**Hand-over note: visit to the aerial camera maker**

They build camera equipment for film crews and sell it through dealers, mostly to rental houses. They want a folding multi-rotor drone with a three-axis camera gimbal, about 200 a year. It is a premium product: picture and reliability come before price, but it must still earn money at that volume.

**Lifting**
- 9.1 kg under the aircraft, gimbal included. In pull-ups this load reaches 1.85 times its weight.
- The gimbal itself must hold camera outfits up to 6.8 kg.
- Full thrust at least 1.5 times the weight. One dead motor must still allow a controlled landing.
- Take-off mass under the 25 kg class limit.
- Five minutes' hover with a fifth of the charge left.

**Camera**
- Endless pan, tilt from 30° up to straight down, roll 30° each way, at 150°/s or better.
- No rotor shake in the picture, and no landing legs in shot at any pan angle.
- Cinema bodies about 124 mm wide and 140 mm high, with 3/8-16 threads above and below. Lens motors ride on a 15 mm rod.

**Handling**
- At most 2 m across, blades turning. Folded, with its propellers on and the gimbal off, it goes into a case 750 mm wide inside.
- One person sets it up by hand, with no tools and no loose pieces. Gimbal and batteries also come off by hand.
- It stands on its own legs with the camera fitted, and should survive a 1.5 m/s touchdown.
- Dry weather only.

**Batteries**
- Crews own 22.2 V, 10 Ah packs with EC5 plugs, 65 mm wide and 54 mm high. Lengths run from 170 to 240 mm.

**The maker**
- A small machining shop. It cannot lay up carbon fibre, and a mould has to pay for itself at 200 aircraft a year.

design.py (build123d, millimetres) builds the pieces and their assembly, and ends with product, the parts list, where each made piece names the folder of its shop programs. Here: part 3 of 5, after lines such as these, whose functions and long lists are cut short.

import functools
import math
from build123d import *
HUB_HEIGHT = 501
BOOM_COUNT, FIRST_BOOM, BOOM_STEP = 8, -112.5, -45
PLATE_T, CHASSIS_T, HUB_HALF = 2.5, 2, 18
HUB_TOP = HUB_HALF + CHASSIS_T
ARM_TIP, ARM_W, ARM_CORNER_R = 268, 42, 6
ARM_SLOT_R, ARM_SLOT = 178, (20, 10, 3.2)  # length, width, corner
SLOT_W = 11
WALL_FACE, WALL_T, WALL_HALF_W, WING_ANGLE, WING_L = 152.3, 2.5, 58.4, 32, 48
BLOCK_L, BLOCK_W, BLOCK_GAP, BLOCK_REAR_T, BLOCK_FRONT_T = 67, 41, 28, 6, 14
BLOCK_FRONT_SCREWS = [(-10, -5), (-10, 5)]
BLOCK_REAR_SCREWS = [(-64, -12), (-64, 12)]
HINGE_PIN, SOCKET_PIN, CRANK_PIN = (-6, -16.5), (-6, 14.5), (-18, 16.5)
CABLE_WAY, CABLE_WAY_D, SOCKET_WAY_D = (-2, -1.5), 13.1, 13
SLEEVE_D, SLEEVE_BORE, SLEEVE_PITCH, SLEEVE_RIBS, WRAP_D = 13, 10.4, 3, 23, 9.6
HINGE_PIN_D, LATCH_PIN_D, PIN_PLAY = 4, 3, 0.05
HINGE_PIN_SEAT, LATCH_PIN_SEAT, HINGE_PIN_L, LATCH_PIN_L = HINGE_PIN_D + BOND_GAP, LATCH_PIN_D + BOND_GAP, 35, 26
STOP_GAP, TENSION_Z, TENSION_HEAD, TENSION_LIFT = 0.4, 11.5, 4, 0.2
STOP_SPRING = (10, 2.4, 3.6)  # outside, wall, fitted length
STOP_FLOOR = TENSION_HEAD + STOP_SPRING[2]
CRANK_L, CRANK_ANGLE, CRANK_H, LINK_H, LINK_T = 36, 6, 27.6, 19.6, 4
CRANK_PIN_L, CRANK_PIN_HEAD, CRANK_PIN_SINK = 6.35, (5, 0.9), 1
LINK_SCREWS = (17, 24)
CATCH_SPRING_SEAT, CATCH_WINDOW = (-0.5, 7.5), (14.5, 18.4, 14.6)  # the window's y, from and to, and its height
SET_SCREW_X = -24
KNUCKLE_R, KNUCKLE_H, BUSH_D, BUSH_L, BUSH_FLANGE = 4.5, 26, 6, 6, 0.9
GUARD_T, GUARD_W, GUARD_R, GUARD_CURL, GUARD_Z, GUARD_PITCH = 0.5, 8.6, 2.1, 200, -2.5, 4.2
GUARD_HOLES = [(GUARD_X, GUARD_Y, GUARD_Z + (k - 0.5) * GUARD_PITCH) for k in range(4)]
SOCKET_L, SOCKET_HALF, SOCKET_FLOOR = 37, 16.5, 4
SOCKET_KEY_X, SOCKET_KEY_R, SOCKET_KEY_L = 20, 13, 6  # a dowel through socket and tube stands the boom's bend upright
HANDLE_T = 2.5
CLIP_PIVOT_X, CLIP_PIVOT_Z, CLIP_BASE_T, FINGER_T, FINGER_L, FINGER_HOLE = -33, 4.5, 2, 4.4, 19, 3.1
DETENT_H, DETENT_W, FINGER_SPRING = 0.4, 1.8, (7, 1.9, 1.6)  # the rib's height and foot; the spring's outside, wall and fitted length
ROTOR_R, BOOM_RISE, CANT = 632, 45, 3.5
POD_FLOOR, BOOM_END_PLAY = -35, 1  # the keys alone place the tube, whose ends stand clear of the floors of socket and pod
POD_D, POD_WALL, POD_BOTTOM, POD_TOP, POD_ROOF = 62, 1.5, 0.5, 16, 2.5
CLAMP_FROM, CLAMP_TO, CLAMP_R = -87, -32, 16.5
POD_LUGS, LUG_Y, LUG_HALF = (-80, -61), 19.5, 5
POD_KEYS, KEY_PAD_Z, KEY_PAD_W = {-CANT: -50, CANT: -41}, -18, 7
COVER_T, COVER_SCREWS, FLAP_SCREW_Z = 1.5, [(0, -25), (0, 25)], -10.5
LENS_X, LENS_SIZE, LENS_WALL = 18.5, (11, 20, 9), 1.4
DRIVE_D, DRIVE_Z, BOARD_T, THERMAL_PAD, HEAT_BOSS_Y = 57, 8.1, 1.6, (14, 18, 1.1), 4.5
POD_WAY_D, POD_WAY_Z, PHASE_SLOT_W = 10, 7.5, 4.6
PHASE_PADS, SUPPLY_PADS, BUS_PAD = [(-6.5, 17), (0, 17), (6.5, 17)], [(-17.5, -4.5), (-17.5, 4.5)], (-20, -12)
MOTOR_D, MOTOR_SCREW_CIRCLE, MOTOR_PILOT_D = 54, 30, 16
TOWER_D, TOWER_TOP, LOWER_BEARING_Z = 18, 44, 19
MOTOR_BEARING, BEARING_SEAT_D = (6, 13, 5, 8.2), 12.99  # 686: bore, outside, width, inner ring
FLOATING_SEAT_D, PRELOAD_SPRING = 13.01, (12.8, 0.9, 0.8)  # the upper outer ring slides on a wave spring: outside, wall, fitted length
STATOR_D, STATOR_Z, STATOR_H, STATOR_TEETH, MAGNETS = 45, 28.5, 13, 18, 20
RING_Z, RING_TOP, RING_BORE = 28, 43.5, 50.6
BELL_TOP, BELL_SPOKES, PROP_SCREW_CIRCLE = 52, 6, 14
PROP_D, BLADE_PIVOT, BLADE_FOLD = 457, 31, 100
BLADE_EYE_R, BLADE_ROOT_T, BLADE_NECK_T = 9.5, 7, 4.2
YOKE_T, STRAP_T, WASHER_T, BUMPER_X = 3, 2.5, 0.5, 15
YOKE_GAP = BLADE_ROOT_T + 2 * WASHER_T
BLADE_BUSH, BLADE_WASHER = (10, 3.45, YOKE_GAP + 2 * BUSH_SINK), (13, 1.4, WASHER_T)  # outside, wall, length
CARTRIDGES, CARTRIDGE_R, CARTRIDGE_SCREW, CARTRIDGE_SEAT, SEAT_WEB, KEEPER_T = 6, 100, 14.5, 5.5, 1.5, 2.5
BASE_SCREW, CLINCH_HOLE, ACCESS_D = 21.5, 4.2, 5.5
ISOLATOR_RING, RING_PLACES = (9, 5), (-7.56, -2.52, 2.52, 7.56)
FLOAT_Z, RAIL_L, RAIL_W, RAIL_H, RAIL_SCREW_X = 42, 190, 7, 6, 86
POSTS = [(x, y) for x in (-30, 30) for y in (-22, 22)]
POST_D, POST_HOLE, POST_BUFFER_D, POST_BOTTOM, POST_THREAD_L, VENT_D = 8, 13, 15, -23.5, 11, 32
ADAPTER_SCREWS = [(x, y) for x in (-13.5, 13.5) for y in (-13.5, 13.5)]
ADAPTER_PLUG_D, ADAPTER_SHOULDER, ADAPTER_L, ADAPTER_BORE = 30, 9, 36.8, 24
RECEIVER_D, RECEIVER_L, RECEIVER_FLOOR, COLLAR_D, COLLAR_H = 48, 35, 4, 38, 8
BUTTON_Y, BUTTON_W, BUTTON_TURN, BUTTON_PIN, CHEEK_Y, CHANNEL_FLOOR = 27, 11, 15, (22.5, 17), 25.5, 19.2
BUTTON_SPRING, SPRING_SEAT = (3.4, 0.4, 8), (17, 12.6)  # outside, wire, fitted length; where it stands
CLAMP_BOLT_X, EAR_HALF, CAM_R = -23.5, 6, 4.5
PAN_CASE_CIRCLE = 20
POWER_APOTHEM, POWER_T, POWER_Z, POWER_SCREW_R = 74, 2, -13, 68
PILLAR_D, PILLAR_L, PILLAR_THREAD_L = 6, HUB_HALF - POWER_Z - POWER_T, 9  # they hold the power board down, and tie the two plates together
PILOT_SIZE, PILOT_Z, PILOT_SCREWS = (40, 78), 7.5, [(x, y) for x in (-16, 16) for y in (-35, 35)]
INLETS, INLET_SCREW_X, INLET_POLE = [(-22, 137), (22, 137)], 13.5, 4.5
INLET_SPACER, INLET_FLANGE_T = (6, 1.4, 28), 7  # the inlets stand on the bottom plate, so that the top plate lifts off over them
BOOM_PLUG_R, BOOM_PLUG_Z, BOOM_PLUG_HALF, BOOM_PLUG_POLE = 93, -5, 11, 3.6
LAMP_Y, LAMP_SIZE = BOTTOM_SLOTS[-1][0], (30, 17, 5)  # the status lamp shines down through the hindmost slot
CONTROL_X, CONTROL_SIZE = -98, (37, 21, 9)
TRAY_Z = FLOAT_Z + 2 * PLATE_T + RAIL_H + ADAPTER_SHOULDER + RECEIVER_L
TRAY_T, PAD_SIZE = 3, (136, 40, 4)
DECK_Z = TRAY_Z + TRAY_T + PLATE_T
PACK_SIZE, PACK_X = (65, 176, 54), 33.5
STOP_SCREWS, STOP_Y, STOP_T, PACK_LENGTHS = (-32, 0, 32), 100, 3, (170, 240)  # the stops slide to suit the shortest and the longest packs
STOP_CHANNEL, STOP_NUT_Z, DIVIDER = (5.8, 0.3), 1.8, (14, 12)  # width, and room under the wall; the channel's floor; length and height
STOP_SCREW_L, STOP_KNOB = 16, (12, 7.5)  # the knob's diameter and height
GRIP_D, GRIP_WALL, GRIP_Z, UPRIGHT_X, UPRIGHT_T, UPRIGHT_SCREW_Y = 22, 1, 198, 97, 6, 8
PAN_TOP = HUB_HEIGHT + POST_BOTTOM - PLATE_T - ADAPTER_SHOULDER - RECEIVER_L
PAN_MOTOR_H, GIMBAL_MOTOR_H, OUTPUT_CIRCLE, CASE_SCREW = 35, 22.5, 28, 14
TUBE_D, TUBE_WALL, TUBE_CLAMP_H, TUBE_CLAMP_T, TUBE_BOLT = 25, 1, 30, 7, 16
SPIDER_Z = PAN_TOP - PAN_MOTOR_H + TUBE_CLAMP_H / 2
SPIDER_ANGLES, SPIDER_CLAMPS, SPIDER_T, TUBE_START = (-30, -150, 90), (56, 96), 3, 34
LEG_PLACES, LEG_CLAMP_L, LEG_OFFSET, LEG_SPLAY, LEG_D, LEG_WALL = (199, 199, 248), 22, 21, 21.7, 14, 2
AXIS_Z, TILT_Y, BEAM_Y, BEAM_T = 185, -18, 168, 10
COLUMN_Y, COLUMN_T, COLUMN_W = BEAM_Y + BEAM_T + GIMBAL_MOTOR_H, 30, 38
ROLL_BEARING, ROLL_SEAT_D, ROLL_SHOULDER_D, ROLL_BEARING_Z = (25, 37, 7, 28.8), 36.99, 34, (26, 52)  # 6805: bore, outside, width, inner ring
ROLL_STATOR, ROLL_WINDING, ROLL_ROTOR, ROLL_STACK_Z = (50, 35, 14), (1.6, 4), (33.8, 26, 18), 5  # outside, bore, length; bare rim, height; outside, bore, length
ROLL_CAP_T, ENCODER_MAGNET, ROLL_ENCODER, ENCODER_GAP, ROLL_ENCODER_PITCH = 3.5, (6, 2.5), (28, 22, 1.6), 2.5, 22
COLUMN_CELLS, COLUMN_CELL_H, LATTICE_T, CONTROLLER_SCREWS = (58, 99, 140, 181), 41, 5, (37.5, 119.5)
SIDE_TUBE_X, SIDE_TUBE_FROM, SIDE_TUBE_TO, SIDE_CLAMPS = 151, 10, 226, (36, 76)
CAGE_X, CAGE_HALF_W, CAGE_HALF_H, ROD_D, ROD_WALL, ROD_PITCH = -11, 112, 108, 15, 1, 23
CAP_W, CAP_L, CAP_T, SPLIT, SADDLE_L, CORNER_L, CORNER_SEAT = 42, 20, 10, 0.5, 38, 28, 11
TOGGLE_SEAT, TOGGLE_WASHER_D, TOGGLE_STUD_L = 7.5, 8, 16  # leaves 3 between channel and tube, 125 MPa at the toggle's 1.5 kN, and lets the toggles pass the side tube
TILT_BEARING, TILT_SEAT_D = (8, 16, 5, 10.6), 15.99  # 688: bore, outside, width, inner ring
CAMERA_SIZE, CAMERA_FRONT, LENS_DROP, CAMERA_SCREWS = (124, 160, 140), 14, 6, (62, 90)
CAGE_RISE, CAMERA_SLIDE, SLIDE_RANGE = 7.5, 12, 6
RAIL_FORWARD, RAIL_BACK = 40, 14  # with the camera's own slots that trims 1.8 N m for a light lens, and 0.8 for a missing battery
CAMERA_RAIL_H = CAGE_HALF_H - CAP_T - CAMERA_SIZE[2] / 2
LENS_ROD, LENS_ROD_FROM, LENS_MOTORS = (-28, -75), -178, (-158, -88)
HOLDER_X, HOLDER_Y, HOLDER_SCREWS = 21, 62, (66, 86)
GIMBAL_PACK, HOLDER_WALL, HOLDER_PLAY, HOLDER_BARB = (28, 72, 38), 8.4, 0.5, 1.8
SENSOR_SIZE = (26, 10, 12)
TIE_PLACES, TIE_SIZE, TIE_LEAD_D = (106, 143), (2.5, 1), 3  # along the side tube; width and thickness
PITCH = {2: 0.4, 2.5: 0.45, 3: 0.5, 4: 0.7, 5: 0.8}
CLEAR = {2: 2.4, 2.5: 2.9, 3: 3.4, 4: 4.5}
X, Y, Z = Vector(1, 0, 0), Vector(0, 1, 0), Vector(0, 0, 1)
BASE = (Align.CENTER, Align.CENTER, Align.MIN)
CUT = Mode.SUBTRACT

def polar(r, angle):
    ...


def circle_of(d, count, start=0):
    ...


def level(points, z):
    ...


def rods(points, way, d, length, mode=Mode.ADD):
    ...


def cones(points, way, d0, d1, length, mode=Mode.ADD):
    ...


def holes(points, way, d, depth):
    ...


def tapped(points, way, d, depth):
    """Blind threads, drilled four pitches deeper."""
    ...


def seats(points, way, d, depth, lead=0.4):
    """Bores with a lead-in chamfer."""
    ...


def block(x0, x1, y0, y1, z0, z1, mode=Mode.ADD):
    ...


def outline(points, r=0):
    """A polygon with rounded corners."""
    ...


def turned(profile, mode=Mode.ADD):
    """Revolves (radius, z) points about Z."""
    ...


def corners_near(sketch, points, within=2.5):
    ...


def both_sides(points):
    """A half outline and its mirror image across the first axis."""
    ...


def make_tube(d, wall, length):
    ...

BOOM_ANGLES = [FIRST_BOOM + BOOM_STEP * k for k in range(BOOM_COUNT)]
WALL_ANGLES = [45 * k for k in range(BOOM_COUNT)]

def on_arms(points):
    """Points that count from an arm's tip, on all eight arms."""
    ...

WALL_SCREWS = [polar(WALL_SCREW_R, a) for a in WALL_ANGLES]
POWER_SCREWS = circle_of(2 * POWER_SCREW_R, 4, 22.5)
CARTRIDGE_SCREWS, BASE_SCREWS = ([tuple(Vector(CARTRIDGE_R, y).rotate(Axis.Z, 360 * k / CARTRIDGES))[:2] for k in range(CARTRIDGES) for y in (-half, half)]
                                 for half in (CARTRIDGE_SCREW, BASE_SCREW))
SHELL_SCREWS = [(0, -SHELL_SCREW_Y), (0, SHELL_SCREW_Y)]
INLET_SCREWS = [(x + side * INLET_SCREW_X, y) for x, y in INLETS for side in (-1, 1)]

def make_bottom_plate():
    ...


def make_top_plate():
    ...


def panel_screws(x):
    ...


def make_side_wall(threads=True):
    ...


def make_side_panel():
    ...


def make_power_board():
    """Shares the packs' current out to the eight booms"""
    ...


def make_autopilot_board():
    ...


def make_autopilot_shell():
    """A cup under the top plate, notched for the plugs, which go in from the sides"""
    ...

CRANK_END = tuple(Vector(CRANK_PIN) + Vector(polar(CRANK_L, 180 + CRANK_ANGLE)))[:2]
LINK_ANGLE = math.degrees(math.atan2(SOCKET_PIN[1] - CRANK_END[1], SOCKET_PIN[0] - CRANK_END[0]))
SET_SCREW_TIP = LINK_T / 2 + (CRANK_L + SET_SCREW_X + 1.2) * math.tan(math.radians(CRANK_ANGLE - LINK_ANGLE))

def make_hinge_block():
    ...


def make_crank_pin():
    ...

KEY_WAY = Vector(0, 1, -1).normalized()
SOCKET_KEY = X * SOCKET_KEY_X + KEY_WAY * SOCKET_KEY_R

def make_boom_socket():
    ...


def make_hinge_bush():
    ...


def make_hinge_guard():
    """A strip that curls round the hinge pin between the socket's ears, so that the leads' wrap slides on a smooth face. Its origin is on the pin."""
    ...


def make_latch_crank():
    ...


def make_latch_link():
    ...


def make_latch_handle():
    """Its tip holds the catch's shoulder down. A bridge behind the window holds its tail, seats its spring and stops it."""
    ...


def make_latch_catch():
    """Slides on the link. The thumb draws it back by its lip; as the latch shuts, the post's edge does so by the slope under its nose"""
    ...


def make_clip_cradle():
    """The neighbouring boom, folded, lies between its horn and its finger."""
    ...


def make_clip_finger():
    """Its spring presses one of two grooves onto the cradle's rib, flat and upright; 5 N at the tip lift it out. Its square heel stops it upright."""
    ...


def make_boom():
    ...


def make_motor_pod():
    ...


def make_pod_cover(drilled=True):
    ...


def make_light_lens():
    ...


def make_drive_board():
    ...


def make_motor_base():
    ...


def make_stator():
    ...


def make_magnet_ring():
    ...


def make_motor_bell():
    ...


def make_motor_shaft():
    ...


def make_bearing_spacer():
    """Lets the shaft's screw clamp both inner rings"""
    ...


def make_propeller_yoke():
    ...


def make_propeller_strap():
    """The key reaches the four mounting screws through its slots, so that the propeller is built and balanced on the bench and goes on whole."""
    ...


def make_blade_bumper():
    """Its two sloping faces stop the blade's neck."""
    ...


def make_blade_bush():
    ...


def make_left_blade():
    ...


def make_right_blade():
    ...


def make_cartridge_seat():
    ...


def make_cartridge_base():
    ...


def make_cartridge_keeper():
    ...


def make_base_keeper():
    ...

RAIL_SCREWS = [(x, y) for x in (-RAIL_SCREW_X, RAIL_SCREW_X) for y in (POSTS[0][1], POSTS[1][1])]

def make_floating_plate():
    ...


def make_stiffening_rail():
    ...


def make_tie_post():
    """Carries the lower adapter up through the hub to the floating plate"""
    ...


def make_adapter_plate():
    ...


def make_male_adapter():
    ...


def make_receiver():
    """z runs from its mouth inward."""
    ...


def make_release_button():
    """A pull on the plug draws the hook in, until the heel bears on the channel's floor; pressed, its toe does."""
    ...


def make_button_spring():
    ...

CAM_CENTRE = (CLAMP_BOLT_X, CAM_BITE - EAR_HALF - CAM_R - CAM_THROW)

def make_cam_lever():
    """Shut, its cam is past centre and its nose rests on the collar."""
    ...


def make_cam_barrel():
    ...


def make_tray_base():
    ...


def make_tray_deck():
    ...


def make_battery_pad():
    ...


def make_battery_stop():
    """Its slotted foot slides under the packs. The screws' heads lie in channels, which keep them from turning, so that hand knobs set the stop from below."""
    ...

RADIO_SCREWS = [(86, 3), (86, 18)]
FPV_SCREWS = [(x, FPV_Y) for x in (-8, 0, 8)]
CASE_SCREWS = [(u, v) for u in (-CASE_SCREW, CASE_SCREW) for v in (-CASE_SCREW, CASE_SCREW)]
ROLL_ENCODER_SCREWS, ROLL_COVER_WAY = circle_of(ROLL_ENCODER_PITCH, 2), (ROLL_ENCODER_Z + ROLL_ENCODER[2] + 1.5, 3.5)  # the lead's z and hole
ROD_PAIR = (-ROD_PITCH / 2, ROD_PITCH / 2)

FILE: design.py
def make_cage_corner():
    with BuildPart() as corner:
        with BuildSketch(Plane.XY.offset(SPLIT)):
            RectangleRounded(CAP_L, CAP_W, 7)
        extrude(amount=CORNER_L - SPLIT)
        holes([(-CAP_L, y, 0) for y in ROD_PAIR], X, ROD_D, 2 * CAP_L)
        seats([(0, y, CORNER_L) for y in ROD_PAIR], -Z, ROD_D + 0.1, CORNER_L - CORNER_SEAT)
        tapped([(0, 0, SPLIT)], Z, 4, TOGGLE_STUD_L - TOGGLE_SEAT + 1)
    return corner.part


def make_cage_upright():
    return make_tube(ROD_D, ROD_WALL, 2 * CAGE_HALF_H + CAP_L)


def make_cage_crossbar():
    return make_tube(ROD_D, ROD_WALL, 2 * (CAGE_HALF_W - CORNER_SEAT))


RAIL_FRONT, RAIL_FLANGE, RAIL_NECK, RAIL_FOOT, RAIL_HEEL, BRACKET_HOLES = -22, 6, 22, 4, 33, (-6, 6)


def make_camera_rail():
    """z runs from the saddle to the camera. Its slotted foot slides on the saddle, and its neck keeps the two nuts from turning."""
    h, (first, last) = CAMERA_RAIL_H, [y - CAMERA_SLIDE for y in CAMERA_SCREWS]
    end, toe = last + SLIDE_RANGE + 10, RAIL_FORWARD + 6
    with BuildPart() as rail:
        with BuildSketch(Plane.YZ) as side:
            add(outline([(RAIL_FRONT, 0), (toe, 0), (toe, RAIL_FOOT), (RAIL_HEEL, RAIL_FOOT), (RAIL_HEEL, h - RAIL_FLANGE), (end, h - RAIL_FLANGE), (end, h), (10, h), (-6, 14),
                         (RAIL_FRONT, 14)]))
            fillet(corners_near(side, [(-6, 14), (RAIL_HEEL, RAIL_FOOT), (RAIL_HEEL, h - RAIL_FLANGE)]), 3.2)
            add(outline([(-6, RAIL_FOOT + 2), (27, RAIL_FOOT + 2), (27, h - 5), (12, h - 5)], 3.2), mode=CUT)
        extrude(amount=RAIL_NECK / 2, both=True)
        with BuildSketch():
            add(outline([(-SADDLE_L / 2, RAIL_FRONT), (SADDLE_L / 2, RAIL_FRONT), (SADDLE_L / 2, toe), (-SADDLE_L / 2, toe)]))
            with Locations(*[(x, (RAIL_FORWARD - RAIL_BACK) / 2) for x, _ in circle_of(OUTPUT_CIRCLE, 2)]):
                SlotCenterToCenter(RAIL_FORWARD + RAIL_BACK, CLEAR[3], rotation=90, mode=CUT)
        extrude(amount=RAIL_FOOT)
        with BuildSketch(), Locations((0, RAIL_HEEL)):  # lets the camera screw in
            RectangleRounded(17, toe, 4.2, align=(Align.CENTER, Align.MIN))
        extrude(amount=2 * RAIL_FOOT, mode=CUT)
        with BuildSketch(Plane.XY.offset(h)), Locations((0, (first + last) / 2)):  # for 3/8-16 camera screws
            SlotCenterToCenter(last - first + 2 * SLIDE_RANGE, 10, rotation=90)
        extrude(amount=-RAIL_FLANGE, mode=CUT)
        tapped([(x, RAIL_FRONT, 7) for x in BRACKET_HOLES], Y, 3, 7)
    return rail.part


ROD_BRACKET_T = 10


def make_rod_bracket():
    """Holds the 15 mm lens rod. Its origin is the middle of the cage."""
    x, z = LENS_ROD
    bolts = CAP_T + 7 - CAGE_HALF_H
    with BuildPart() as bracket:
        with BuildSketch(Plane.XZ):
            add(outline([(16, bolts - 6), (16, bolts + 6), (-12, bolts + 6), (x + 5, z + 5), (x - 7, z - 7), (-16, bolts - 6)], 2))
            with Locations((x, z)):
                Circle(ROD_D / 2 + 3.5)
        extrude(amount=ROD_BRACKET_T)
        seats([(x, -ROD_BRACKET_T, z)], Y, ROD_D + 0.1, ROD_BRACKET_T)
        holes([(u, 0, bolts) for u in BRACKET_HOLES], -Y, CLEAR[3], ROD_BRACKET_T)
    return bracket.part


def make_lens_rod():
    return make_tube(ROD_D, ROD_WALL, RAIL_FRONT - LENS_ROD_FROM)


# ---------------------------------------------------------------- bought parts

def key_socket(across, top, depth):
    extrude(Plane.XY.offset(top) * outline(circle_of(across / math.cos(math.pi / 6), 6)), -depth, mode=CUT)


@functools.cache
def make_screw(kind, d, length):
    """cap: ISO 4762, button: ISO 7380, flat: ISO 10642, set: ISO 4026, tapping: pan head."""
    shank = [(0, -length), (0.38 * d, -length), (d / 2, 0.12 * d - length)]
    r = {2: 1.9, 2.2: 2.1, 2.5: 2.25, 2.9: 2.75, 3: 2.75, 4: 3.5, 5: 4.25}[d]
    head = {"cap": [(d / 2, 0), (r, 0), (r, 0.9 * d), (r - 0.1 * d, d), (0, d)],
            "button": [(d / 2, 0), (0.95 * d, 0), (0.95 * d, 0.1 * d), (0.72 * d, 0.38 * d), (0.4 * d, 0.55 * d), (0, 0.55 * d)],
            "flat": [(d / 2, -0.62 * d), (1.12 * d, 0), (0, 0)],
            "set": [(d / 2, 0), (0, 0)],
            "tapping": [(d / 2, 0), (r, 0), (r, 0.48 * d), (0.63 * d, 0.83 * d), (0, 0.83 * d)]}[kind]
    if kind == "tapping":
        shank = [(0, -length), (0.1 * d, -length), (d / 2, 0.8 * d - length)]
    with BuildPart() as screw:
        turned(shank + head)
        key_socket({"cap": 0.8, "set": 0.5}.get(kind, 0.6) * d, head[-1][1], 0.4 * d)
    return screw.part


def make_lock_nut(d=3):
    across, body, height = {3: (5.5, 2.4, 4), 4: (7, 2.9, 5)}[d]
    with BuildPart() as nut:
        with BuildSketch():
            RegularPolygon(across / 2, 6, major_radius=False)
        extrude(amount=body)
        cones([(0, 0, body)], Z, across - 0.3, across - 1.1, height - body)
        holes([(0, 0, 0)], Z, d, height)
    return nut.part


def make_stop_screw():
    """Its end is riveted over once the knob is on, which keeps the knob captive."""
    with BuildPart() as screw:
        with BuildSketch():
            RegularPolygon(5.5 / 2, 6, major_radius=False)
        extrude(amount=2)
        rods([(0, 0, 0)], -Z, 3, STOP_SCREW_L)
    return screw.part


def make_stop_knob():
    d, height = STOP_KNOB
    with BuildPart() as knob:
        Cylinder(d / 2, height, align=BASE)
        chamfer(knob.edges().filter_by(GeomType.CIRCLE), 0.5)
        holes([(0, 0, 0)], Z, 3, height)
    return knob.part


PILLAR_ENDS = [((0, 0, 0), Z), ((0, 0, PILLAR_L), -Z)]


def make_pillar():
    with BuildPart() as pillar:
        Cylinder(PILLAR_D / 2, PILLAR_L, align=BASE)
        for end, way in PILLAR_ENDS:
            holes([end], way, 3, PILLAR_THREAD_L)
    return pillar.part


def make_hinge_sleeve():
    """Corrugated conduit through the block. The boom's leads lie in a close-wound wrap, whose end a grommet holds in the socket: as the boom folds, the wrap
    bends round the hinge and slides out of the conduit, and as it opens, the wrap is too stiff to buckle and carries the leads back in."""
    r, root, step = SLEEVE_D / 2, SLEEVE_D / 2 - 0.9, SLEEVE_PITCH / 2
    ribs = [(radius, k * SLEEVE_PITCH + z) for k in range(SLEEVE_RIBS) for radius, z in ((r, 0), (r, step), (root, step), (root, SLEEVE_PITCH))]
    with BuildPart() as sleeve:
        turned([(SLEEVE_BORE / 2, 0), *ribs[:-2], (SLEEVE_BORE / 2, ribs[-3][1])])
    return sleeve.part


def make_cap_toggle():
    """A cam lever on its stud, whose origin is under the thrust washer. Drawn shut"""
    cam, lid = 3.3, CAP_T - TOGGLE_SEAT + 0.3
    underside = [(0, lid), (CAP_W / 2 - 3.8, lid), (CAP_W / 2 + 0.5, lid - 4.3), (CAP_W / 2 + 0.5, lid - 8)]
    with BuildPart() as toggle:
        with BuildSketch(Plane.YZ):
            add(outline([*underside, (CAP_W / 2 + 2.5, lid - 8), (CAP_W / 2 + 2.5, lid - 3.3), (CAP_W / 2 - 3, lid + 2.4), (0, lid + 3.2)]))
            with Locations((0, cam + 0.7)):
                Circle(cam)
        extrude(amount=8, both=True)
        with BuildSketch(), Locations((0, 13)):
            RectangleRounded(6, 12, 2)
        extrude(amount=CAP_T, mode=CUT)
        holes([(0, 0, 2 * cam - 1)], Z, 6.6, 3)
        rods([(0, 0, 2 * cam - 1)], Z, 5.6, 1.6)
        key_socket(2.5, 2 * cam + 0.6, 1.5)
        rods([(-9, 0, cam + 0.7)], X, 4, 18)
        rods([(0, 0, 0)], Z, TOGGLE_WASHER_D, 1)
        rods([(0, 0, 0)], -Z, 4, TOGGLE_STUD_L)
    return toggle.part


def make_camera_sensor():
    """The gimbal's gyros and accelerometers, which ride with the camera"""
    w, depth, h = SENSOR_SIZE
    with BuildPart() as unit:
        with BuildSketch(Plane.XZ):
            RectangleRounded(w, h, 2)
        extrude(amount=depth)
        holes([(x, 0, 0) for x in BRACKET_HOLES], -Y, CLEAR[3], depth)
    return unit.part


def make_status_lamp():
    with BuildPart() as lamp:
        Box(*LAMP_SIZE, align=BASE)
        with BuildSketch():
            SlotOverall(LAMP_SIZE[0] - 6, SLOT_W - 2)
        extrude(amount=-CHASSIS_T - 1)
    return lamp.part


def make_xt60(on_foot):
    """x runs along the leads, from where the two halves meet. The hub's half stands on a foot."""
    with BuildPart() as half:
        with BuildSketch(Plane.YZ):
            add(outline(both_sides([(-8, 4), (5.5, 4), (8, 1.5)])))
        extrude(amount=-BOOM_PLUG_HALF if on_foot else BOOM_PLUG_HALF)
        with BuildSketch(Plane.YZ):
            add(outline(both_sides([(-7, 3), (5, 3), (7, 1)])))
        extrude(amount=-7, mode=CUT if on_foot else Mode.ADD)
        if on_foot:
            block(-BOOM_PLUG_HALF, 0, -8, 5.5, -HUB_HALF - BOOM_PLUG_Z, -4)
    return half.part


@functools.cache
def make_dowel(d, length):
    with BuildPart() as pin:
        Cylinder(d / 2, length, align=BASE)
        chamfer(pin.edges().filter_by(GeomType.CIRCLE), d / 10)
    return pin.part


def make_bearing(bore, outside, width, inner):
    """Inner and outer ring."""
    return make_tube(inner, (inner - bore) / 2, width), make_tube(outside, (outside - inner) / 2 - 0.05, width)


def make_isolator_ring():
    with BuildPart() as ring:
        Torus(sum(ISOLATOR_RING) / 2, ISOLATOR_RING[1] / 2)
    return ring.part


ALUMINIUM_SPACER_D = 6  # outer diameter
ALUMINIUM_SPACER_BORE = 3.2  # plain bore, or the thread's major diameter
ALUMINIUM_SPACER_L = 5  # length
ALUMINIUM_SPACER_EDGE = 0.2  # edge break outside
ALUMINIUM_SPACER_LEAD = 0.15  # chamfer of the bore


def make_aluminium_spacer_sleeve():
    with BuildPart() as sleeve:
        Cylinder(ALUMINIUM_SPACER_D / 2, ALUMINIUM_SPACER_L, align=(Align.CENTER, Align.CENTER, Align.MIN))
        chamfer(sleeve.edges().filter_by(GeomType.CIRCLE), ALUMINIUM_SPACER_EDGE)
        Cylinder(ALUMINIUM_SPACER_BORE / 2, ALUMINIUM_SPACER_L, align=(Align.CENTER, Align.CENTER, Align.MIN), mode=Mode.SUBTRACT)
        chamfer(sleeve.edges().filter_by(GeomType.CIRCLE).sort_by(SortBy.RADIUS)[:2], ALUMINIUM_SPACER_LEAD)
    return sleeve.part


def make_flight_pack():
    with BuildPart() as pack:
        Box(*PACK_SIZE, align=BASE)
        fillet(pack.edges(), 5)
    return pack.part


def make_thermal_pad():
    """Squeezed by a tenth between the drive board and the boss under the pod's roof"""
    with BuildPart() as pad:
        Box(*THERMAL_PAD, align=BASE)
    return pad.part


def make_control_receiver():
    with BuildPart() as unit:
        Box(*CONTROL_SIZE, align=BASE)
        fillet(unit.edges().filter_by(Axis.Z), 2)
    return unit.part


INLET_FLANGE_Z = INLET_SPACER[2] - 2 * HUB_HALF
INLET_THREADS = [(side * INLET_SCREW_X, 0, INLET_FLANGE_Z) for side in (-1, 1)]


def make_inlet():
    """EC5, with a flange below the top plate."""
    with BuildPart() as inlet:
        with BuildSketch(Plane.XY.offset(INLET_FLANGE_Z)):
            SlotOverall(2 * INLET_SCREW_X + 7, 12)
        extrude(amount=INLET_FLANGE_T)
        with BuildSketch(Plane.XY.offset(-14)):
            SlotOverall(20, 10)
        extrude(amount=26)
        with BuildSketch(Plane.XY.offset(3)):
            SlotOverall(17.6, 7.6)
        extrude(amount=9, mode=CUT)
        holes(INLET_THREADS, Z, 3, INLET_FLANGE_T)
    return inlet.part


def make_pack_plug():
    with BuildPart() as plug:
        with BuildSketch():
            SlotOverall(17.6, 7.6)
        extrude(amount=-9)
        with BuildSketch():
            SlotOverall(20, 10)
        extrude(amount=12)
    return plug.part


def radio_threads():
    holes([(x, 0, z) for x, z in RADIO_SCREWS], -Y, 2.5, 5)


def make_satellite_receiver():
    with BuildPart() as unit:
        with BuildSketch(Plane.XZ):
            add(outline([(80, -22), (130, -22), (130, 44), (124, 48), (124, 58), (80, 58)], 2))
        extrude(amount=15)
        rods([(89, -7.5, 58)], Z, 15, 39)
        fillet(unit.edges().group_by(Axis.Z)[-1], 2)
        block(101, 120, -14, -1, 58, 63)
        for x in (104, 116):
            block(x, x + 1.5, -15, 0, 58, 63.6)
        block(95, 105, -16, -15, 11, 21)
        block(97.5, 102.5, -17, -16, 13.5, 18.5)
        rods([(x, -15, z) for x, z in ((83, -8), (83, 42), (126, -12), (126, 36))], -Y, 4.5, 0.8)
        radio_threads()
    return unit.part


AERIAL_FOOT = (82, -5, 28)


def make_video_transmitter():
    with BuildPart() as unit:
        block(74, 99, -10, 0, -3, 23)
        fillet(unit.edges().filter_by(Axis.Y), 2)
        rods([AERIAL_FOOT], -Z, 7, 5)
        rods([(94, -5, -3)], -Z, 7, 8)
        radio_threads()
    return unit.part


def make_video_aerial():
    with BuildPart() as aerial:
        turned([(0, 0), (4, 0), (4, 9), (1.6, 10), (1.6, 50), (5, 55), (16, 58), (16, 62), (11, 68), (0, 70)])
    return aerial.part


def make_modem():
    with BuildPart() as unit:
        block(80, 118, -9, 0, -1, 30)
        fillet(unit.edges().filter_by(Axis.Y), 2)
        rods([(118, -4.5, 26.5)], X, 5, 40)
        radio_threads()
    return unit.part


def make_pilot_camera():
    with BuildPart() as camera:
        block(-15, 15, -5, 5, -3.5, 0)
        for x0, x1 in ((-15, -13), (13, 15)):
            block(x0, x1, -5, 5, -26, 0)
        block(-13, 13, -7, 9, -40, -12)
        block(-11, 11, -5, 5, -6, 0)
        rods([(0, -7, -28)], -Y, 12, 8)
        rods([(0, -15, -28)], -Y, 15, 4)
        cones([(0, -19, -28)], Y, 11, 5, 2, CUT)
        holes([(x, 0, 0) for x, _ in FPV_SCREWS], -Z, 2.5, 6)
    return camera.part


def make_gimbal_motor(case_d, d, height, case_screws):
    """Case and finned output of a hollow-shaft torque motor. The case's back is at z = 0."""
    with BuildPart() as case:
        Cylinder(case_d / 2, 8, align=BASE)
        Cylinder(8, height - 3, align=BASE)
        holes([(0, 0, 0)], Z, 9, height)
        holes(level(case_screws, 0), Z, 3, 7)
    with BuildPart() as output:
        rods([(0, 0, 8.5)], Z, d, height - 8.5)
        for z in range(10, int(height) - 2, 3):
            turned([(d / 2 - 1.5, z), (d, z), (d, z + 1.4), (d / 2 - 1.5, z + 1.4)], CUT)
        holes([(0, 0, 0)], Z, 16.1, height - 3)
        holes([(0, 0, 0)], Z, 9, height)
        holes(level(circle_of(OUTPUT_CIRCLE, 4), height), -Z, 3, 7)
    return case.part, output.part


def make_roll_stator():
    """The stack with its end windings."""
    (outside, bore, length), (rim, tall) = ROLL_STATOR, ROLL_WINDING
    with BuildPart() as stator:
        rods([(0, 0, -tall)], Z, outside - 2 * rim, length + 2 * tall)
        holes([(0, 0, -tall)], Z, bore + 2.6, length + 2 * tall)
        ends = stator.edges().filter_by(GeomType.CIRCLE)
        chamfer(ends, 0.3 * tall)
        add(make_tube(outside, (outside - bore) / 2, length))
        with Locations((0, 0, length / 2)), PolarLocations(bore / 2, 18):
            Box(2.4, 1.2, length, mode=CUT)
    return stator.part


def make_roll_rotor():
    outside, bore, length = ROLL_ROTOR
    with BuildPart() as rotor:
        add(make_tube(outside, (outside - bore) / 2, length))
        with Locations((0, 0, length / 2)), PolarLocations(outside / 2, 20):
            Box(4.3, 0.5, length, mode=CUT)
    return rotor.part


def make_roll_encoder():
    """Its chip faces the magnet, at -z."""
    with BuildPart() as module:
        Box(*ROLL_ENCODER, align=BASE)
        block(-2.5, 2.5, -2.2, 2.2, -1, 0)
        holes(level(ROLL_ENCODER_SCREWS, 0), Z, 2.5, ROLL_ENCODER[2])
    return module.part


def make_encoder_magnet():
    with BuildPart() as magnet:
        Cylinder(ENCODER_MAGNET[0] / 2, ENCODER_MAGNET[1], align=BASE)
    return magnet.part


def make_clinch_nut():
    """M2.5. Its body stands on z = 0, its shank goes down into the sheet."""
    with BuildPart() as nut:
        turned([(1.25, 1.5), (3.15, 1.5), (3.15, 0), (CLINCH_HOLE / 2, 0), (CLINCH_HOLE / 2, -0.9), (1.25, -0.9)])
    return nut.part


def make_cable_tie():
    """Round a side tube, which lies along z, and the lead under it, toward +y."""
    width, t = TIE_SIZE
    r, lead = TUBE_D / 2, TUBE_D / 2 + TIE_LEAD_D + 2.5
    foot = polar(r, 90 - math.degrees(math.acos((r - 2) / (lead - 2))))
    with BuildSketch() as room:
        Circle(r)
        add(outline([(0, 0), foot, (1.5, lead - 0.7), (-1.5, lead - 0.7), (-foot[0], foot[1])]))
    with BuildPart() as tie:
        with BuildSketch():
            offset(room.sketch, t)
            with Locations((r + 2, 0)):
                Rectangle(4, 4.5)
            add(room.sketch, mode=CUT)
        extrude(amount=width / 2, both=True)
    return tie.part


def make_gimbal_controller():
    low, high = CONTROLLER_SCREWS
    with BuildPart() as unit:
        block(-19, 19, 0, 25, low + 7, high - 7)
        fillet(unit.edges().filter_by(Axis.Z), 2)
        for y in range(8, 22, 4):
            for side in (-1, 1):
                block(side * 19 - 1, side * 19 + 1, y, y + 2, low + 22, high - 7, CUT)
        rods([(19, 4, z) for z in (low + 26, high - 24)], X, 4, 1)
        block(-8, 8, 0, 3, low - 5, high + 5)
        holes([(0, 0, z) for z in CONTROLLER_SCREWS], Y, CLEAR[3], 3)
    return unit.part


def make_gimbal_pack():
    with BuildPart() as pack:
        Box(*GIMBAL_PACK, align=(Align.MIN, Align.MIN, Align.CENTER))
        fillet(pack.edges().filter_by(Axis.Y), 3)
    return pack.part


def make_grommet(length, d, wall):
    """A rubber sleeve with a flange, a little larger than its hole."""
    r = d / 2
    with BuildPart() as grommet:
        turned([(r - wall, -1), (r + 1, -1), (r + 1, 0), (r + 0.15, 0), (r + 0.15, length - 0.6), (r - 0.3, length), (r - wall, length)])
    return grommet.part


def make_slot_grommet():
    """Lines an arm's slot in the bottom plate, with a flange under it."""
    length, width, corner = ARM_SLOT
    with BuildPart() as grommet:
        for grow, z, height, mode in ((1, -1, 1, Mode.ADD), (0.15, 0, CHASSIS_T + 0.5, Mode.ADD), (-1, -1, CHASSIS_T + 1.5, CUT)):
            with BuildSketch(Plane.XY.offset(z)):
                RectangleRounded(length + 2 * grow, width + 2 * grow, corner + grow)
            extrude(amount=height, mode=mode)
    return grommet.part


def make_phase_grommet():
    with BuildPart() as grommet:
        for width, z, height, mode in ((PHASE_SLOT_W + 1.6, -1, 1, Mode.ADD), (PHASE_SLOT_W + 0.3, 0, POD_ROOF, Mode.ADD), (PHASE_SLOT_W - 1.6, -1, POD_ROOF + 1, CUT)):
            with BuildSketch(Plane.XY.offset(z)):
                SlotCenterPoint(PHASE_PADS[1], PHASE_PADS[2], width)
            extrude(amount=height, mode=mode)
    return grommet.part


@functools.cache
def make_tube_plug(d, wall, head):
    r = d / 2 - wall + 0.03
    with BuildPart() as plug:
        turned([(0, head), (d / 2 - 0.6, head), (d / 2, head - 0.6), (d / 2, 0), (r, 0), (r, -8), (r - 0.5, -9), (r - 1.5, -9), (r - 1.5, 0), (0, 0)])
    return plug.part


CAMERA_THREAD = 9.525  # 3/8-16 UNC


def make_camera_screw():
    with BuildPart() as screw:
        rods([(0, 0, 0)], -Z, CAMERA_THREAD, 13)
        rods([(0, 0, 0)], Z, 16, 4)
        key_socket(5, 4, 3)
    return screw.part


def make_camera():
    """The payload: body, PL mount, side vents and V-mount plate."""
    w, length, h = CAMERA_SIZE
    with BuildPart() as camera:
        with BuildSketch(Plane.XZ.offset(-CAMERA_FRONT)) as front:
            Rectangle(w, h)
            chamfer(front.vertices(), 9)
        extrude(amount=-length)
        chamfer(camera.faces().sort_by(Axis.Y)[0].edges(), 3)
        with BuildSketch(Plane.XZ.offset(-CAMERA_FRONT)), Locations((0, -LENS_DROP)):
            RectangleRounded(84, 84, 10)
        extrude(amount=4)
        rods([(x, CAMERA_FRONT - 4, z - LENS_DROP) for x in (-35, 35) for z in (-35, 35)], -Y, 6, 2)
        rods([(0, CAMERA_FRONT, 52)], -Y, 15, 1)
        holes([(x, CAMERA_FRONT, z - LENS_DROP) for x in (-47, 47) for z in (-47, 47)], Y, 4.5, 1)
        with BuildSketch(Plane.XZ.offset(-CAMERA_FRONT - 50)):  # the seam behind the front casting
            add(front.sketch_local)
            offset(amount=-0.6, mode=CUT)
        extrude(amount=-0.8, mode=CUT)
        for z in range(-40, 41, 10):
            block(-w, 2 - w / 2, 70, 160, z - 2, z + 2, CUT)
        block(w / 2, w / 2 + 18, 92, 160, -62, 62)
        block(-w / 2 - 4, -22, CAMERA_FRONT, 60, h / 2 + 4, h / 2 + 9)
        block(-40, -22, CAMERA_FRONT + 4, 40, h / 2, h / 2 + 27)
        for d, reach in ((11, 34), (6, 98)):  # its aerial
            rods([(-32, CAMERA_FRONT + 2, h / 2 + 12)], polar(1, 210), d, reach)
        for side in (-1, 1):
            holes([(0, y, side * h / 2) for y in CAMERA_SCREWS], -side * Z, CAMERA_THREAD, 9)
    return camera.part


ZOOM_BARREL = [(0, 0), (39, 0), (39, 5), (42, 5), (42, 13), (37, 13), (37, 24), (41, 24), (41, 32), (40, 32), (40, 44), (42, 44), (42, 52), (40, 52), (40, 72),
               (43, 72), (43, 78), (49, 82), (49, 92), (46, 94), (46, 112), (45, 112), (45, 132), (46, 132), (46, 140), (44.5, 140), (44.5, 164), (46, 164),
               (46, 172), (45, 172), (45, 190), (57, 200), (57, 213), (54, 213), (53, 206), (48, 205), (46, 200), (42, 199), (40, 192), (0, 192)]


def make_zoom_lens():
    with BuildPart() as lens:
        turned(ZOOM_BARREL)
        with Locations((0, 0, 103)), PolarLocations(46, 24):
            Box(2, 5, 14, mode=CUT)
        for r, z in ((42, 48), (46, 168)):
            with Locations((0, 0, z)), PolarLocations(r, 54):
                Box(2, 2.4, 8, mode=CUT)
    return lens.part


def make_front_glass():
    with BuildPart() as glass:
        with BuildSketch(Plane.XZ):
            with BuildLine():
                Polyline((0, 9), (0, 0), (39, 0))
                TangentArc((0, 9), (39, 0), tangent=(1, 0))
            make_face()
        revolve(axis=Axis.Z)
    return glass.part


def make_camera_battery():
    with BuildPart() as battery:
        Box(32, 82, 140, align=(Align.MIN, Align.CENTER, Align.CENTER))
        fillet(battery.edges().filter_by(Axis.X), 7)
        chamfer(battery.faces().sort_by(Axis.X)[-1].edges(), 3)
        with BuildSketch(Plane.YZ.offset(32)):  # its sunk panel
            RectangleRounded(68, 124, 3)
        extrude(amount=-0.5, mode=CUT)
        with BuildSketch(Plane.YZ.offset(12)):  # the seam between the halves of its case
            RectangleRounded(82, 140, 7)
            offset(amount=-0.6, mode=CUT)
        extrude(amount=0.8, mode=CUT)
    return battery.part

def make_lens_motor():
    """About the lens rod, with its gear under the lens."""
    with BuildPart() as motor:
        with BuildSketch(Plane.XZ):
            add(outline([(-36, -64), (-12, -64), (-12, -42), (-4, -42), (-4, -14), (-10, 14), (-14, 36), (-30, 36), (-36, 22)], 2))
            Circle(12)
        extrude(amount=9, both=True)
        rods([(-16, -9, 27)], -Y, 29.6, 6)
        rods([(-16, -15, 27)], -Y, 9, 2)
        holes([(x - 16, -15, z + 27) for x, z in circle_of(19, 6)], Y, 3.5, 3)
        for x in (-30, -26, -22, -18):
            block(x - 0.6, x + 0.6, -9, -8.4, -50, 8, CUT)
        rods([(-36, 0, -56)], -X, 9, 24)
        rods([(0, 0, -10)], Vector(1, 0, -1), 6, 9)
        rods([(5, 0, -15)], Vector(1, 0, -1), 13, 5)
        holes([(0, -9, 0)], Y, ROD_D, 18)
    return motor.part


# ---------------------------------------------------------------- where things sit

FLIP = Rot(180, 0, 0)
HUB = Pos(0, 0, HUB_HEIGHT)
ARMS = [HUB * Rot(0, 0, a) for a in BOOM_ANGLES]
WALLS = [HUB * Rot(0, 0, a) for a in WALL_ANGLES]
HINGES = [arm * Pos(ARM_TIP, 0, 0) for arm in ARMS]
CRANKS = [hinge * Pos(*CRANK_PIN) * Rot(0, 0, CRANK_ANGLE) for hinge in HINGES]
LINKS = [hinge * Pos(*CRANK_END) * Rot(0, 0, LINK_ANGLE) for hinge in HINGES]
CLIPS = [hinge * Pos(0, 0, HUB_TOP) for hinge in HINGES]
FINGERS = [clip * Pos(CLIP_PIVOT_X, 0, CLIP_PIVOT_Z) for clip in CLIPS]
CANTS = [CANT if k % 2 else -CANT for k in range(BOOM_COUNT)]
PODS = [arm * Pos(ROTOR_R, 0, BOOM_RISE) * Rot(cant, 0, 0) for arm, cant in zip(ARMS, CANTS)]
BOOM_PLUGS = [arm * Pos(BOOM_PLUG_R, 0, BOOM_PLUG_Z) for arm in ARMS]
ROTORS = [pod * Rot(0, 0, 90) for pod in PODS]
BLADES = [[rotor * Rot(0, 0, a) * Pos(BLADE_PIVOT, 0, BELL_TOP + YOKE_T + YOKE_GAP / 2) for a in (0, 180)] for rotor in ROTORS]
BEARING_LEVELS = (LOWER_BEARING_Z, TOWER_TOP - MOTOR_BEARING[2])
ISOLATORS = [HUB * Rot(0, 0, 360 * k / CARTRIDGES) * Pos(CARTRIDGE_R, 0, 0) for k in range(CARTRIDGES)]
BASES, SEATS = ([c * end for c in ISOLATORS] for end in (Pos(0, 0, HUB_TOP), Pos(0, 0, FLOAT_Z) * FLIP))
MOUNTS = [HUB * Pos(0, 0, FLOAT_Z + PLATE_T + RAIL_H), HUB * Pos(0, 0, POST_BOTTOM) * FLIP]
RECEIVERS = [mount * Pos(0, 0, PLATE_T + ADAPTER_SHOULDER) * Rot(0, 0, a) for mount, a in zip(MOUNTS, (90, 0))]
BUTTONS = [r * Rot(0, 0, a) for r in RECEIVERS for a in (0, 180)]
UPRIGHTS = [HUB * Rot(0, 0, a) * Pos(UPRIGHT_X, 0, 0) for a in (0, 180)]
STOPS = [HUB * Pos(0, 0, DECK_Z) * Rot(0, 0, a) for a in (0, 180)]
RADIO_BOOMS = (6, 1, 2)
RADIOS = [HINGES[k] * Pos(0, -SOCKET_HALF - PLATE_T, 0) for k in RADIO_BOOMS]
PAN_MOTOR = Pos(0, 0, PAN_TOP) * FLIP
SPIDER = Pos(0, 0, SPIDER_Z)
SPOKES = [SPIDER * Rot(0, 0, a) for a in SPIDER_ANGLES]
LEG_CLAMPS = [spoke * Pos(r, 0, 0) for spoke, r in zip(SPOKES, LEG_PLACES)]
HOLDER = SPIDER * Pos(HOLDER_X, HOLDER_Y, 0)
COLUMN = Pos(0, COLUMN_Y, AXIS_Z)
BEAM = Pos(0, BEAM_Y, AXIS_Z)
ROLL = BEAM * Pos(0, BEAM_T, 0) * Rot(-90, 0, 0)
TILT_SIDE = Location(Plane((SIDE_TUBE_X, TILT_Y, AXIS_Z), x_dir=Y, z_dir=X))
TILT_MOTOR = TILT_SIDE * Pos(0, 0, -TUBE_CLAMP_H / 2 - PLATE_T) * FLIP
PIVOT = Pos(-SIDE_TUBE_X, TILT_Y, AXIS_Z)
CAGE = Pos(CAGE_X, TILT_Y, AXIS_Z + CAGE_RISE)
CAMERA = CAGE * Pos(0, -CAMERA_SLIDE, 0)
CORNERS = [CAGE * Pos(sx * CAGE_HALF_W, 0, sz * CAGE_HALF_H) * Rot(0, -90 * sx, 0) for sz in (-1, 1) for sx in (-1, 1)]
SIDE_SADDLES = [CAGE * Pos(sx * CAGE_HALF_W, 0, -CAGE_RISE) * Rot(0, 90 * sx, 0) for sx in (-1, 1)]
RAIL_SADDLES = [CAGE * Pos(0, 0, -CAGE_HALF_H), CAGE * Pos(0, 0, CAGE_HALF_H) * Rot(0, 180, 0)]
CAMERA_RAILS = [saddle * Pos(0, 0, CAP_T) for saddle in RAIL_SADDLES]
CAPS = [jaw * FLIP for jaw in CORNERS + SIDE_SADDLES + RAIL_SADDLES]
SENSOR = CAMERA_RAILS[1] * Pos(0, RAIL_FRONT, 7)
ZOOM = CAMERA * Pos(0, CAMERA_FRONT - 4, -LENS_DROP) * Rot(90, 0, 0)
TUBE_CLAMPS = [spoke * Pos(r, 0, 0) for spoke in SPOKES for r in SPIDER_CLAMPS] + [TILT_SIDE * Pos(x, 0, 0) for x in SIDE_CLAMPS]


def facing(frames, points, way=Z):
    """A place at each point of each frame, with its z along way."""
    return [frame * Location(Plane(origin=p, z_dir=way)) for frame in frames for p in points]


def spot(frame, *point):
    return [round(v, 4) for v in (frame * Pos(*point)).position]


def heading(frame, way):
    return [round(v, 6) for v in (frame * Pos(way)).position - frame.position]


def each(name, k=0, count=1):
    """The names of the k-th run of count copies."""
    return [f"{name}-{k * count + j + 1}" for j in range(count)]


def put(copies, frame, way, travel, **more):
    return {"put": copies, "from": heading(frame, way), "travel": travel, **more}


def bought(name, grams=None, finish=None, **more):
    return {"bought": name, **({"grams": grams} if grams else {}), **({"finish": finish} if finish else {}), **more}


def threads(points, way, d, depth, pitch=None):
    return [{"male": False, "d": d, "pitch": pitch or PITCH[d], "from": list(p), "to": list(Vector(p) + way * depth)} for p in points]


if __name__ == "__main__":
    BOOMS = range(BOOM_COUNT)
    WORLD = Location()
    cap, button, flat, grub, tapper = (functools.partial(make_screw, kind) for kind in ("cap", "button", "flat", "set", "tapping"))
    copies = lambda piece, places: [place * piece for place in places]
    lock_nut, washer, latch_pin = make_lock_nut(), make_tube(*BLADE_WASHER), make_dowel(LATCH_PIN_D, LATCH_PIN_L)
    motor_inner, motor_outer = make_bearing(*MOTOR_BEARING)
    tilt_inner, tilt_outer = make_bearing(*TILT_BEARING)
    roll_inner, roll_outer = make_bearing(*ROLL_BEARING)
    pan_case, pan_output = make_gimbal_motor(40, 50, PAN_MOTOR_H, circle_of(PAN_CASE_CIRCLE, 4))
    axis_case, axis_output = make_gimbal_motor(54, 54, GIMBAL_MOTOR_H, CASE_SCREWS)
    blades = [blade for pair in BLADES for blade in pair]
    clamp_face, spider_top, spider_under = (TUBE_CLAMP_H / 2 + t for t in (PLATE_T, CHASSIS_T, SPIDER_T))
    clamp_bolts = lambda frames, z, way: facing(frames, [(0, s * TUBE_BOLT, z) for s in (-1, 1)], way)

    assembly = Compound(children=[
        HUB * Pos(0, 0, -HUB_TOP) * make_bottom_plate(),  # Bottom plate-1
        HUB * Pos(0, 0, HUB_HALF) * make_top_plate(),  # Top plate-1
        *copies(make_slot_grommet(), [ARMS[k] * Pos(ARM_SLOT_R, 0, -HUB_TOP) for k in RADIO_BOOMS]),  # Slot grommet
        *copies(make_side_wall(), WALLS),  # Side wall
        *copies(make_side_panel(), WALLS),  # Side panel
        *copies(tapper(2.2, 6.5), facing(WALLS, panel_screws(WALL_FACE), X)),  # Panel screw
        *copies(flat(3, 8), facing([HUB], level(on_arms(BLOCK_FRONT_SCREWS + BLOCK_REAR_SCREWS), -HUB_TOP), -Z)),  # Bottom screw
        *copies(flat(3, 8), facing([HUB], level(on_arms(BLOCK_FRONT_SCREWS), HUB_TOP))),  # Top screw
        *copies(flat(3, 10), facing([HUB], level(WALL_SCREWS, -HUB_TOP), -Z) + facing([HUB], level(WALL_SCREWS, HUB_TOP))),  # Wall screw
        HUB * Pos(0, 0, POWER_Z) * make_power_board(),  # Power board-1
        *copies(make_aluminium_spacer_sleeve(), facing([HUB], level(POWER_SCREWS, -HUB_HALF))),  # Board spacer
        *copies(flat(3, 16), facing([HUB], level(POWER_SCREWS, -HUB_TOP), -Z)),  # Power board screw
        *copies(make_pillar(), facing([HUB], level(POWER_SCREWS, POWER_Z + POWER_T))),  # Hub pillar
        *copies(flat(3, 8), facing([HUB], level(POWER_SCREWS, HUB_TOP))),  # Pillar screw
        *copies(make_xt60(True), BOOM_PLUGS),  # Hub outlet
        *copies(make_xt60(False), BOOM_PLUGS),  # Boom plug
        HUB * Pos(0, LAMP_Y, -HUB_HALF) * make_status_lamp(),  # Status lamp-1
        HUB * make_autopilot_shell(),  # Autopilot shell-1
        HUB * Pos(0, 0, PILOT_Z) * make_autopilot_board(),  # Autopilot board-1
        *copies(tapper(2.2, 6.5), facing([HUB], level(PILOT_SCREWS, PILOT_Z + BOARD_T))),  # Autopilot screw
        *copies(tapper(2.9, 9.5), facing([HUB], level(SHELL_SCREWS, HUB_TOP))),  # Shell screw
        HUB * Pos(CONTROL_X, 0, -HUB_HALF) * make_control_receiver(),  # Control receiver-1
        *copies(make_inlet(), [HUB * Pos(x, y, HUB_HALF) for x, y in INLETS]),  # Power inlet
        *copies(make_tube(*INLET_SPACER), facing([HUB], level(INLET_SCREWS, -HUB_HALF))),  # Inlet spacer
        *copies(flat(3, 35), facing([HUB], level(INLET_SCREWS, -HUB_TOP), -Z)),  # Inlet screw
        *copies(make_pack_plug(), [HUB * Pos(x, y, HUB_HALF + 12) for x, y in INLETS]),  # Pack plug

        *copies(make_hinge_block(), HINGES),  # Hinge block
        *copies(make_hinge_sleeve(), facing(HINGES, [(-1.5, *CABLE_WAY)], -X)),  # Hinge sleeve
        *copies(make_tube(*STOP_SPRING), facing(HINGES, [(-STOP_FLOOR, 0, TENSION_Z)], X)),  # Stop spring
        *copies(cap(4, 16), facing(HINGES, [(-TENSION_HEAD, 0, TENSION_Z)], X)),  # Tension screw
        *copies(make_lock_nut(4), facing(HINGES, [(-BLOCK_FRONT_T - TENSION_LIFT, 0, TENSION_Z)], -X)),  # Tension nut
        *copies(make_dowel(HINGE_PIN_D, HINGE_PIN_L), facing(HINGES, [(*HINGE_PIN, -HINGE_PIN_L / 2)])),  # Hinge pin
        *copies(make_hinge_guard(), [hinge * Pos(*HINGE_PIN, GUARD_Z) for hinge in HINGES]),  # Hinge guard
        *copies(cap(2, 4), facing(HINGES, [(x, y - GUARD_T, z) for x, y, z in GUARD_HOLES[:2]], -Y)),  # Guard screw
        *copies(make_boom_socket(), HINGES),  # Boom socket
        *copies(make_grommet(SOCKET_FLOOR, SOCKET_WAY_D, (SOCKET_WAY_D - WRAP_D) / 2), facing(HINGES, [(SOCKET_FLOOR, *CABLE_WAY)], -X)),  # Socket grommet
        *copies(make_hinge_bush(), [h * end * Pos(HINGE_PIN[0], s * HINGE_PIN[1], -KNUCKLE_H / 2) for h in HINGES for end, s in ((WORLD, 1), (FLIP, -1))]),  # Hinge bush
        *copies(make_latch_crank(), CRANKS),  # Latch crank
        *copies(make_crank_pin(), [hinge * Pos(*CRANK_PIN) * end * Pos(0, 0, HUB_HALF - CRANK_PIN_SINK) for hinge in HINGES for end in (FLIP, WORLD)]),  # Crank pin
        *copies(grub(3, 6), facing(CRANKS, [(SET_SCREW_X, -SET_SCREW_TIP - 6, 0)], -Y)),  # Latch set screw
        *copies(make_latch_link(), LINKS),  # Latch link
        *copies(latch_pin, facing(HINGES, [(*CRANK_END, -LATCH_PIN_L / 2)])),  # Link pin
        *copies(latch_pin, facing(HINGES, [(*SOCKET_PIN, -LATCH_PIN_L / 2)])),  # Socket pin
        *copies(make_latch_catch(), LINKS),  # Latch catch
        *copies(make_button_spring(), facing(LINKS, [(*CATCH_SPRING_SEAT, 0)], X)),  # Catch spring
        *copies(make_latch_handle(), LINKS),  # Latch handle
        *copies(button(2.5, 6), facing(LINKS, [(x, LINK_T / 2 + HANDLE_T, 0) for x in LINK_SCREWS], Y)),  # Latch handle screw
        *copies(make_clip_cradle(), CLIPS),  # Clip cradle
        *copies(button(3, 10), facing(CLIPS, level(BLOCK_REAR_SCREWS, CLIP_BASE_T))),  # Cradle screw
        *copies(make_clip_finger(), FINGERS),  # Clip finger
        *copies(make_tube(*FINGER_SPRING), facing(FINGERS, [(FINGER_T, 0, 0)], X)),  # Finger spring
        *copies(tapper(2.9, 13), facing(FINGERS, [(FINGER_T + FINGER_SPRING[2], 0, 0)], X)),  # Finger screw

        *copies(make_boom(), ARMS),  # Boom
        *copies(make_dowel(LATCH_PIN_D, SOCKET_KEY_L), facing(HINGES, [SOCKET_KEY], KEY_WAY)),  # Socket key
        *copies(make_motor_pod(), PODS),  # Motor pod
        *copies(make_grommet(6, POD_WAY_D, 0.6), facing(PODS, [(POD_FLOOR, 0, POD_WAY_Z)], X)),  # Pod grommet
        *copies(make_phase_grommet(), [pod * Pos(0, 0, POD_TOP - POD_ROOF) for pod in PODS]),  # Phase grommet
        *copies(cap(2.5, 10), facing(PODS, [(x, LUG_Y, LUG_HALF) for x in POD_LUGS])),  # Pod clamp screw
        *copies(button(2.5, 5), [pod * Pos(POD_KEYS[cant], 0, KEY_PAD_Z) * FLIP for pod, cant in zip(PODS, CANTS)]),  # Pod key screw
        *copies(make_drive_board(), [pod * Pos(0, 0, DRIVE_Z) * FLIP for pod in PODS]),  # Drive board
        *copies(make_thermal_pad(), [pod * Pos(0, HEAT_BOSS_Y, DRIVE_Z) for pod in PODS]),  # Thermal pad
        *copies(make_pod_cover(), PODS),  # Pod cover
        *copies(make_light_lens(), [pod * Pos(LENS_X, 0, POD_BOTTOM - COVER_T + 0.5) for pod in PODS]),  # Light lens
        *copies(button(2.5, 16), facing(PODS, level(COVER_SCREWS, POD_BOTTOM - COVER_T), -Z)),  # Cover screw
        *copies(cap(2, 4), facing(PODS, [(CLAMP_TO + 1.62, 0, FLAP_SCREW_Z)], X)),  # Flap screw
        *copies(make_motor_base(), PODS),  # Motor base
        *copies(button(3, 8), facing(PODS, level(circle_of(MOTOR_SCREW_CIRCLE, 4, 45), POD_TOP - POD_ROOF), -Z)),  # Motor screw
        *copies(make_stator(), [pod * Pos(0, 0, STATOR_Z) for pod in PODS]),  # Stator
        *copies(motor_outer, [pod * Pos(0, 0, z) for pod in PODS for z in BEARING_LEVELS]),  # Motor bearing outer
        *copies(motor_inner, [pod * Pos(0, 0, z) for pod in PODS for z in BEARING_LEVELS]),  # Motor bearing inner
        *copies(make_tube(*PRELOAD_SPRING), [pod * Pos(0, 0, BEARING_LEVELS[1] - PRELOAD_SPRING[2]) for pod in PODS]),  # Preload spring
        *copies(make_bearing_spacer(), [rotor * Pos(0, 0, LOWER_BEARING_Z + MOTOR_BEARING[2]) for rotor in ROTORS]),  # Bearing spacer
        *copies(make_magnet_ring(), [rotor * Pos(0, 0, RING_Z) for rotor in ROTORS]),  # Magnet ring
        *copies(make_motor_bell(), ROTORS),  # Motor bell
        *copies(make_motor_shaft(), ROTORS),  # Motor shaft
        *copies(button(4, 6), facing(ROTORS, [(0, 0, LOWER_BEARING_Z)], -Z)),  # Shaft screw
        *copies(make_propeller_yoke(), [rotor * Pos(0, 0, BELL_TOP) for rotor in ROTORS]),  # Propeller yoke
        *copies(cap(3, 8), facing(ROTORS, level(circle_of(PROP_SCREW_CIRCLE, 4), BELL_TOP + YOKE_T))),  # Propeller screw
        *copies(make_blade_bumper(), [blade * Pos(BUMPER_X - BLADE_PIVOT, 0, -YOKE_GAP / 2) for blade in blades]),  # Blade bumper
        *copies(washer, facing(blades, [(0, 0, -YOKE_GAP / 2)])),  # Lower blade washer
        *copies(make_right_blade(), [blade for pair in BLADES[::2] for blade in pair]),  # Right blade
        *copies(make_left_blade(), [blade for pair in BLADES[1::2] for blade in pair]),  # Left blade
        *copies(make_blade_bush(), facing(blades, [(0, 0, -BLADE_BUSH[2] / 2)])),  # Blade bush
        *copies(washer, facing(blades, [(0, 0, BLADE_ROOT_T / 2)])),  # Upper blade washer
        *copies(make_propeller_strap(), [rotor * Pos(0, 0, BELL_TOP + YOKE_T + YOKE_GAP) for rotor in ROTORS]),  # Propeller strap
        *copies(cap(3, 20), facing(blades, [(0, 0, YOKE_GAP / 2 + STRAP_T)])),  # Blade bolt
        *copies(lock_nut, facing(blades, [(0, 0, -YOKE_GAP / 2 - YOKE_T)], -Z)),  # Blade nut

        *copies(make_clinch_nut(), facing([HUB], level(BASE_SCREWS, HUB_HALF), -Z)),  # Base nut
        *copies(make_cartridge_base(), BASES),  # Cartridge base
        *copies(make_base_keeper(), [base * Pos(0, 0, CARTRIDGE_SEAT) for base in BASES]),  # Base keeper
        *copies(button(2.5, 12), facing([HUB], level(BASE_SCREWS, HUB_TOP + CARTRIDGE_SEAT + KEEPER_T))),  # Base screw
        *copies(make_isolator_ring(), facing(ISOLATORS, [(0, y, (HUB_TOP + FLOAT_Z) / 2) for y in RING_PLACES], Y)),  # Isolator ring
        *copies(make_cartridge_keeper(), [seat * Pos(0, 0, CARTRIDGE_SEAT) for seat in SEATS]),  # Cartridge keeper
        *copies(make_cartridge_seat(), SEATS),  # Cartridge seat
        *copies(button(2.5, 10), facing([HUB], level(CARTRIDGE_SCREWS, FLOAT_Z + PLATE_T))),  # Cartridge screw
        HUB * Pos(0, 0, FLOAT_Z) * make_floating_plate(),  # Floating plate-1
        *copies(make_stiffening_rail(), [HUB * Pos(0, y, FLOAT_Z + PLATE_T) for _, y in POSTS[:2]]),  # Stiffening rail
        *copies(button(3, 8), facing([HUB], level(RAIL_SCREWS, FLOAT_Z), -Z)),  # Rail screw
        *copies(make_tie_post(), facing([HUB], level(POSTS, POST_BOTTOM))),  # Tie post
        *copies(make_grommet(CHASSIS_T + 1, POST_BUFFER_D, 1.3), facing([HUB], level(POSTS, -HUB_TOP))),  # Post buffer
        *copies(make_adapter_plate(), MOUNTS),  # Adapter plate
        *copies(button(3, 20), facing(MOUNTS[:1], level(POSTS, PLATE_T))),  # Upper post screw
        *copies(button(3, 10), facing(MOUNTS[1:], level(POSTS, PLATE_T))),  # Lower post screw
        *copies(make_male_adapter(), [mount * Pos(0, 0, PLATE_T) for mount in MOUNTS]),  # Male adapter
        *copies(flat(3, 6), facing(MOUNTS, level(ADAPTER_SCREWS, 0), -Z)),  # Adapter screw
        *copies(make_receiver(), RECEIVERS),  # Receiver
        *copies(make_release_button(), BUTTONS),  # Release button
        *copies(make_button_spring(), facing(BUTTONS, [(0, *SPRING_SEAT)], Y)),  # Button spring
        *copies(latch_pin, facing(BUTTONS, [(-LATCH_PIN_L / 2, *BUTTON_PIN)], X)),  # Button pin
        *copies(make_cam_lever(), [r * Pos(0, 0, COLLAR_H / 2) for r in RECEIVERS]),  # Cam lever
        *copies(make_cam_barrel(), [r * Pos(*CAM_CENTRE, COLLAR_H / 2) for r in RECEIVERS]),  # Cam barrel
        *copies(cap(3, 20), facing(RECEIVERS, [(CLAMP_BOLT_X, EAR_HALF, COLLAR_H / 2)], Y)),  # Collar screw

        HUB * Pos(0, 0, TRAY_Z) * make_tray_base(),  # Tray base-1
        HUB * Pos(0, 0, TRAY_Z + TRAY_T) * make_tray_deck(),  # Tray deck-1
        *copies(flat(3, 10), facing([HUB], level(ADAPTER_SCREWS, DECK_Z))),  # Tray screw
        HUB * Pos(0, 0, DECK_Z) * make_battery_pad(),  # Battery pad-1
        *copies(make_battery_stop(), STOPS),  # Battery stop
        *copies(make_stop_screw(), [stop * Pos(x, STOP_Y, STOP_NUT_Z) * Rot(0, 0, 90) for stop in STOPS for x in STOP_SCREWS]),  # Stop screw
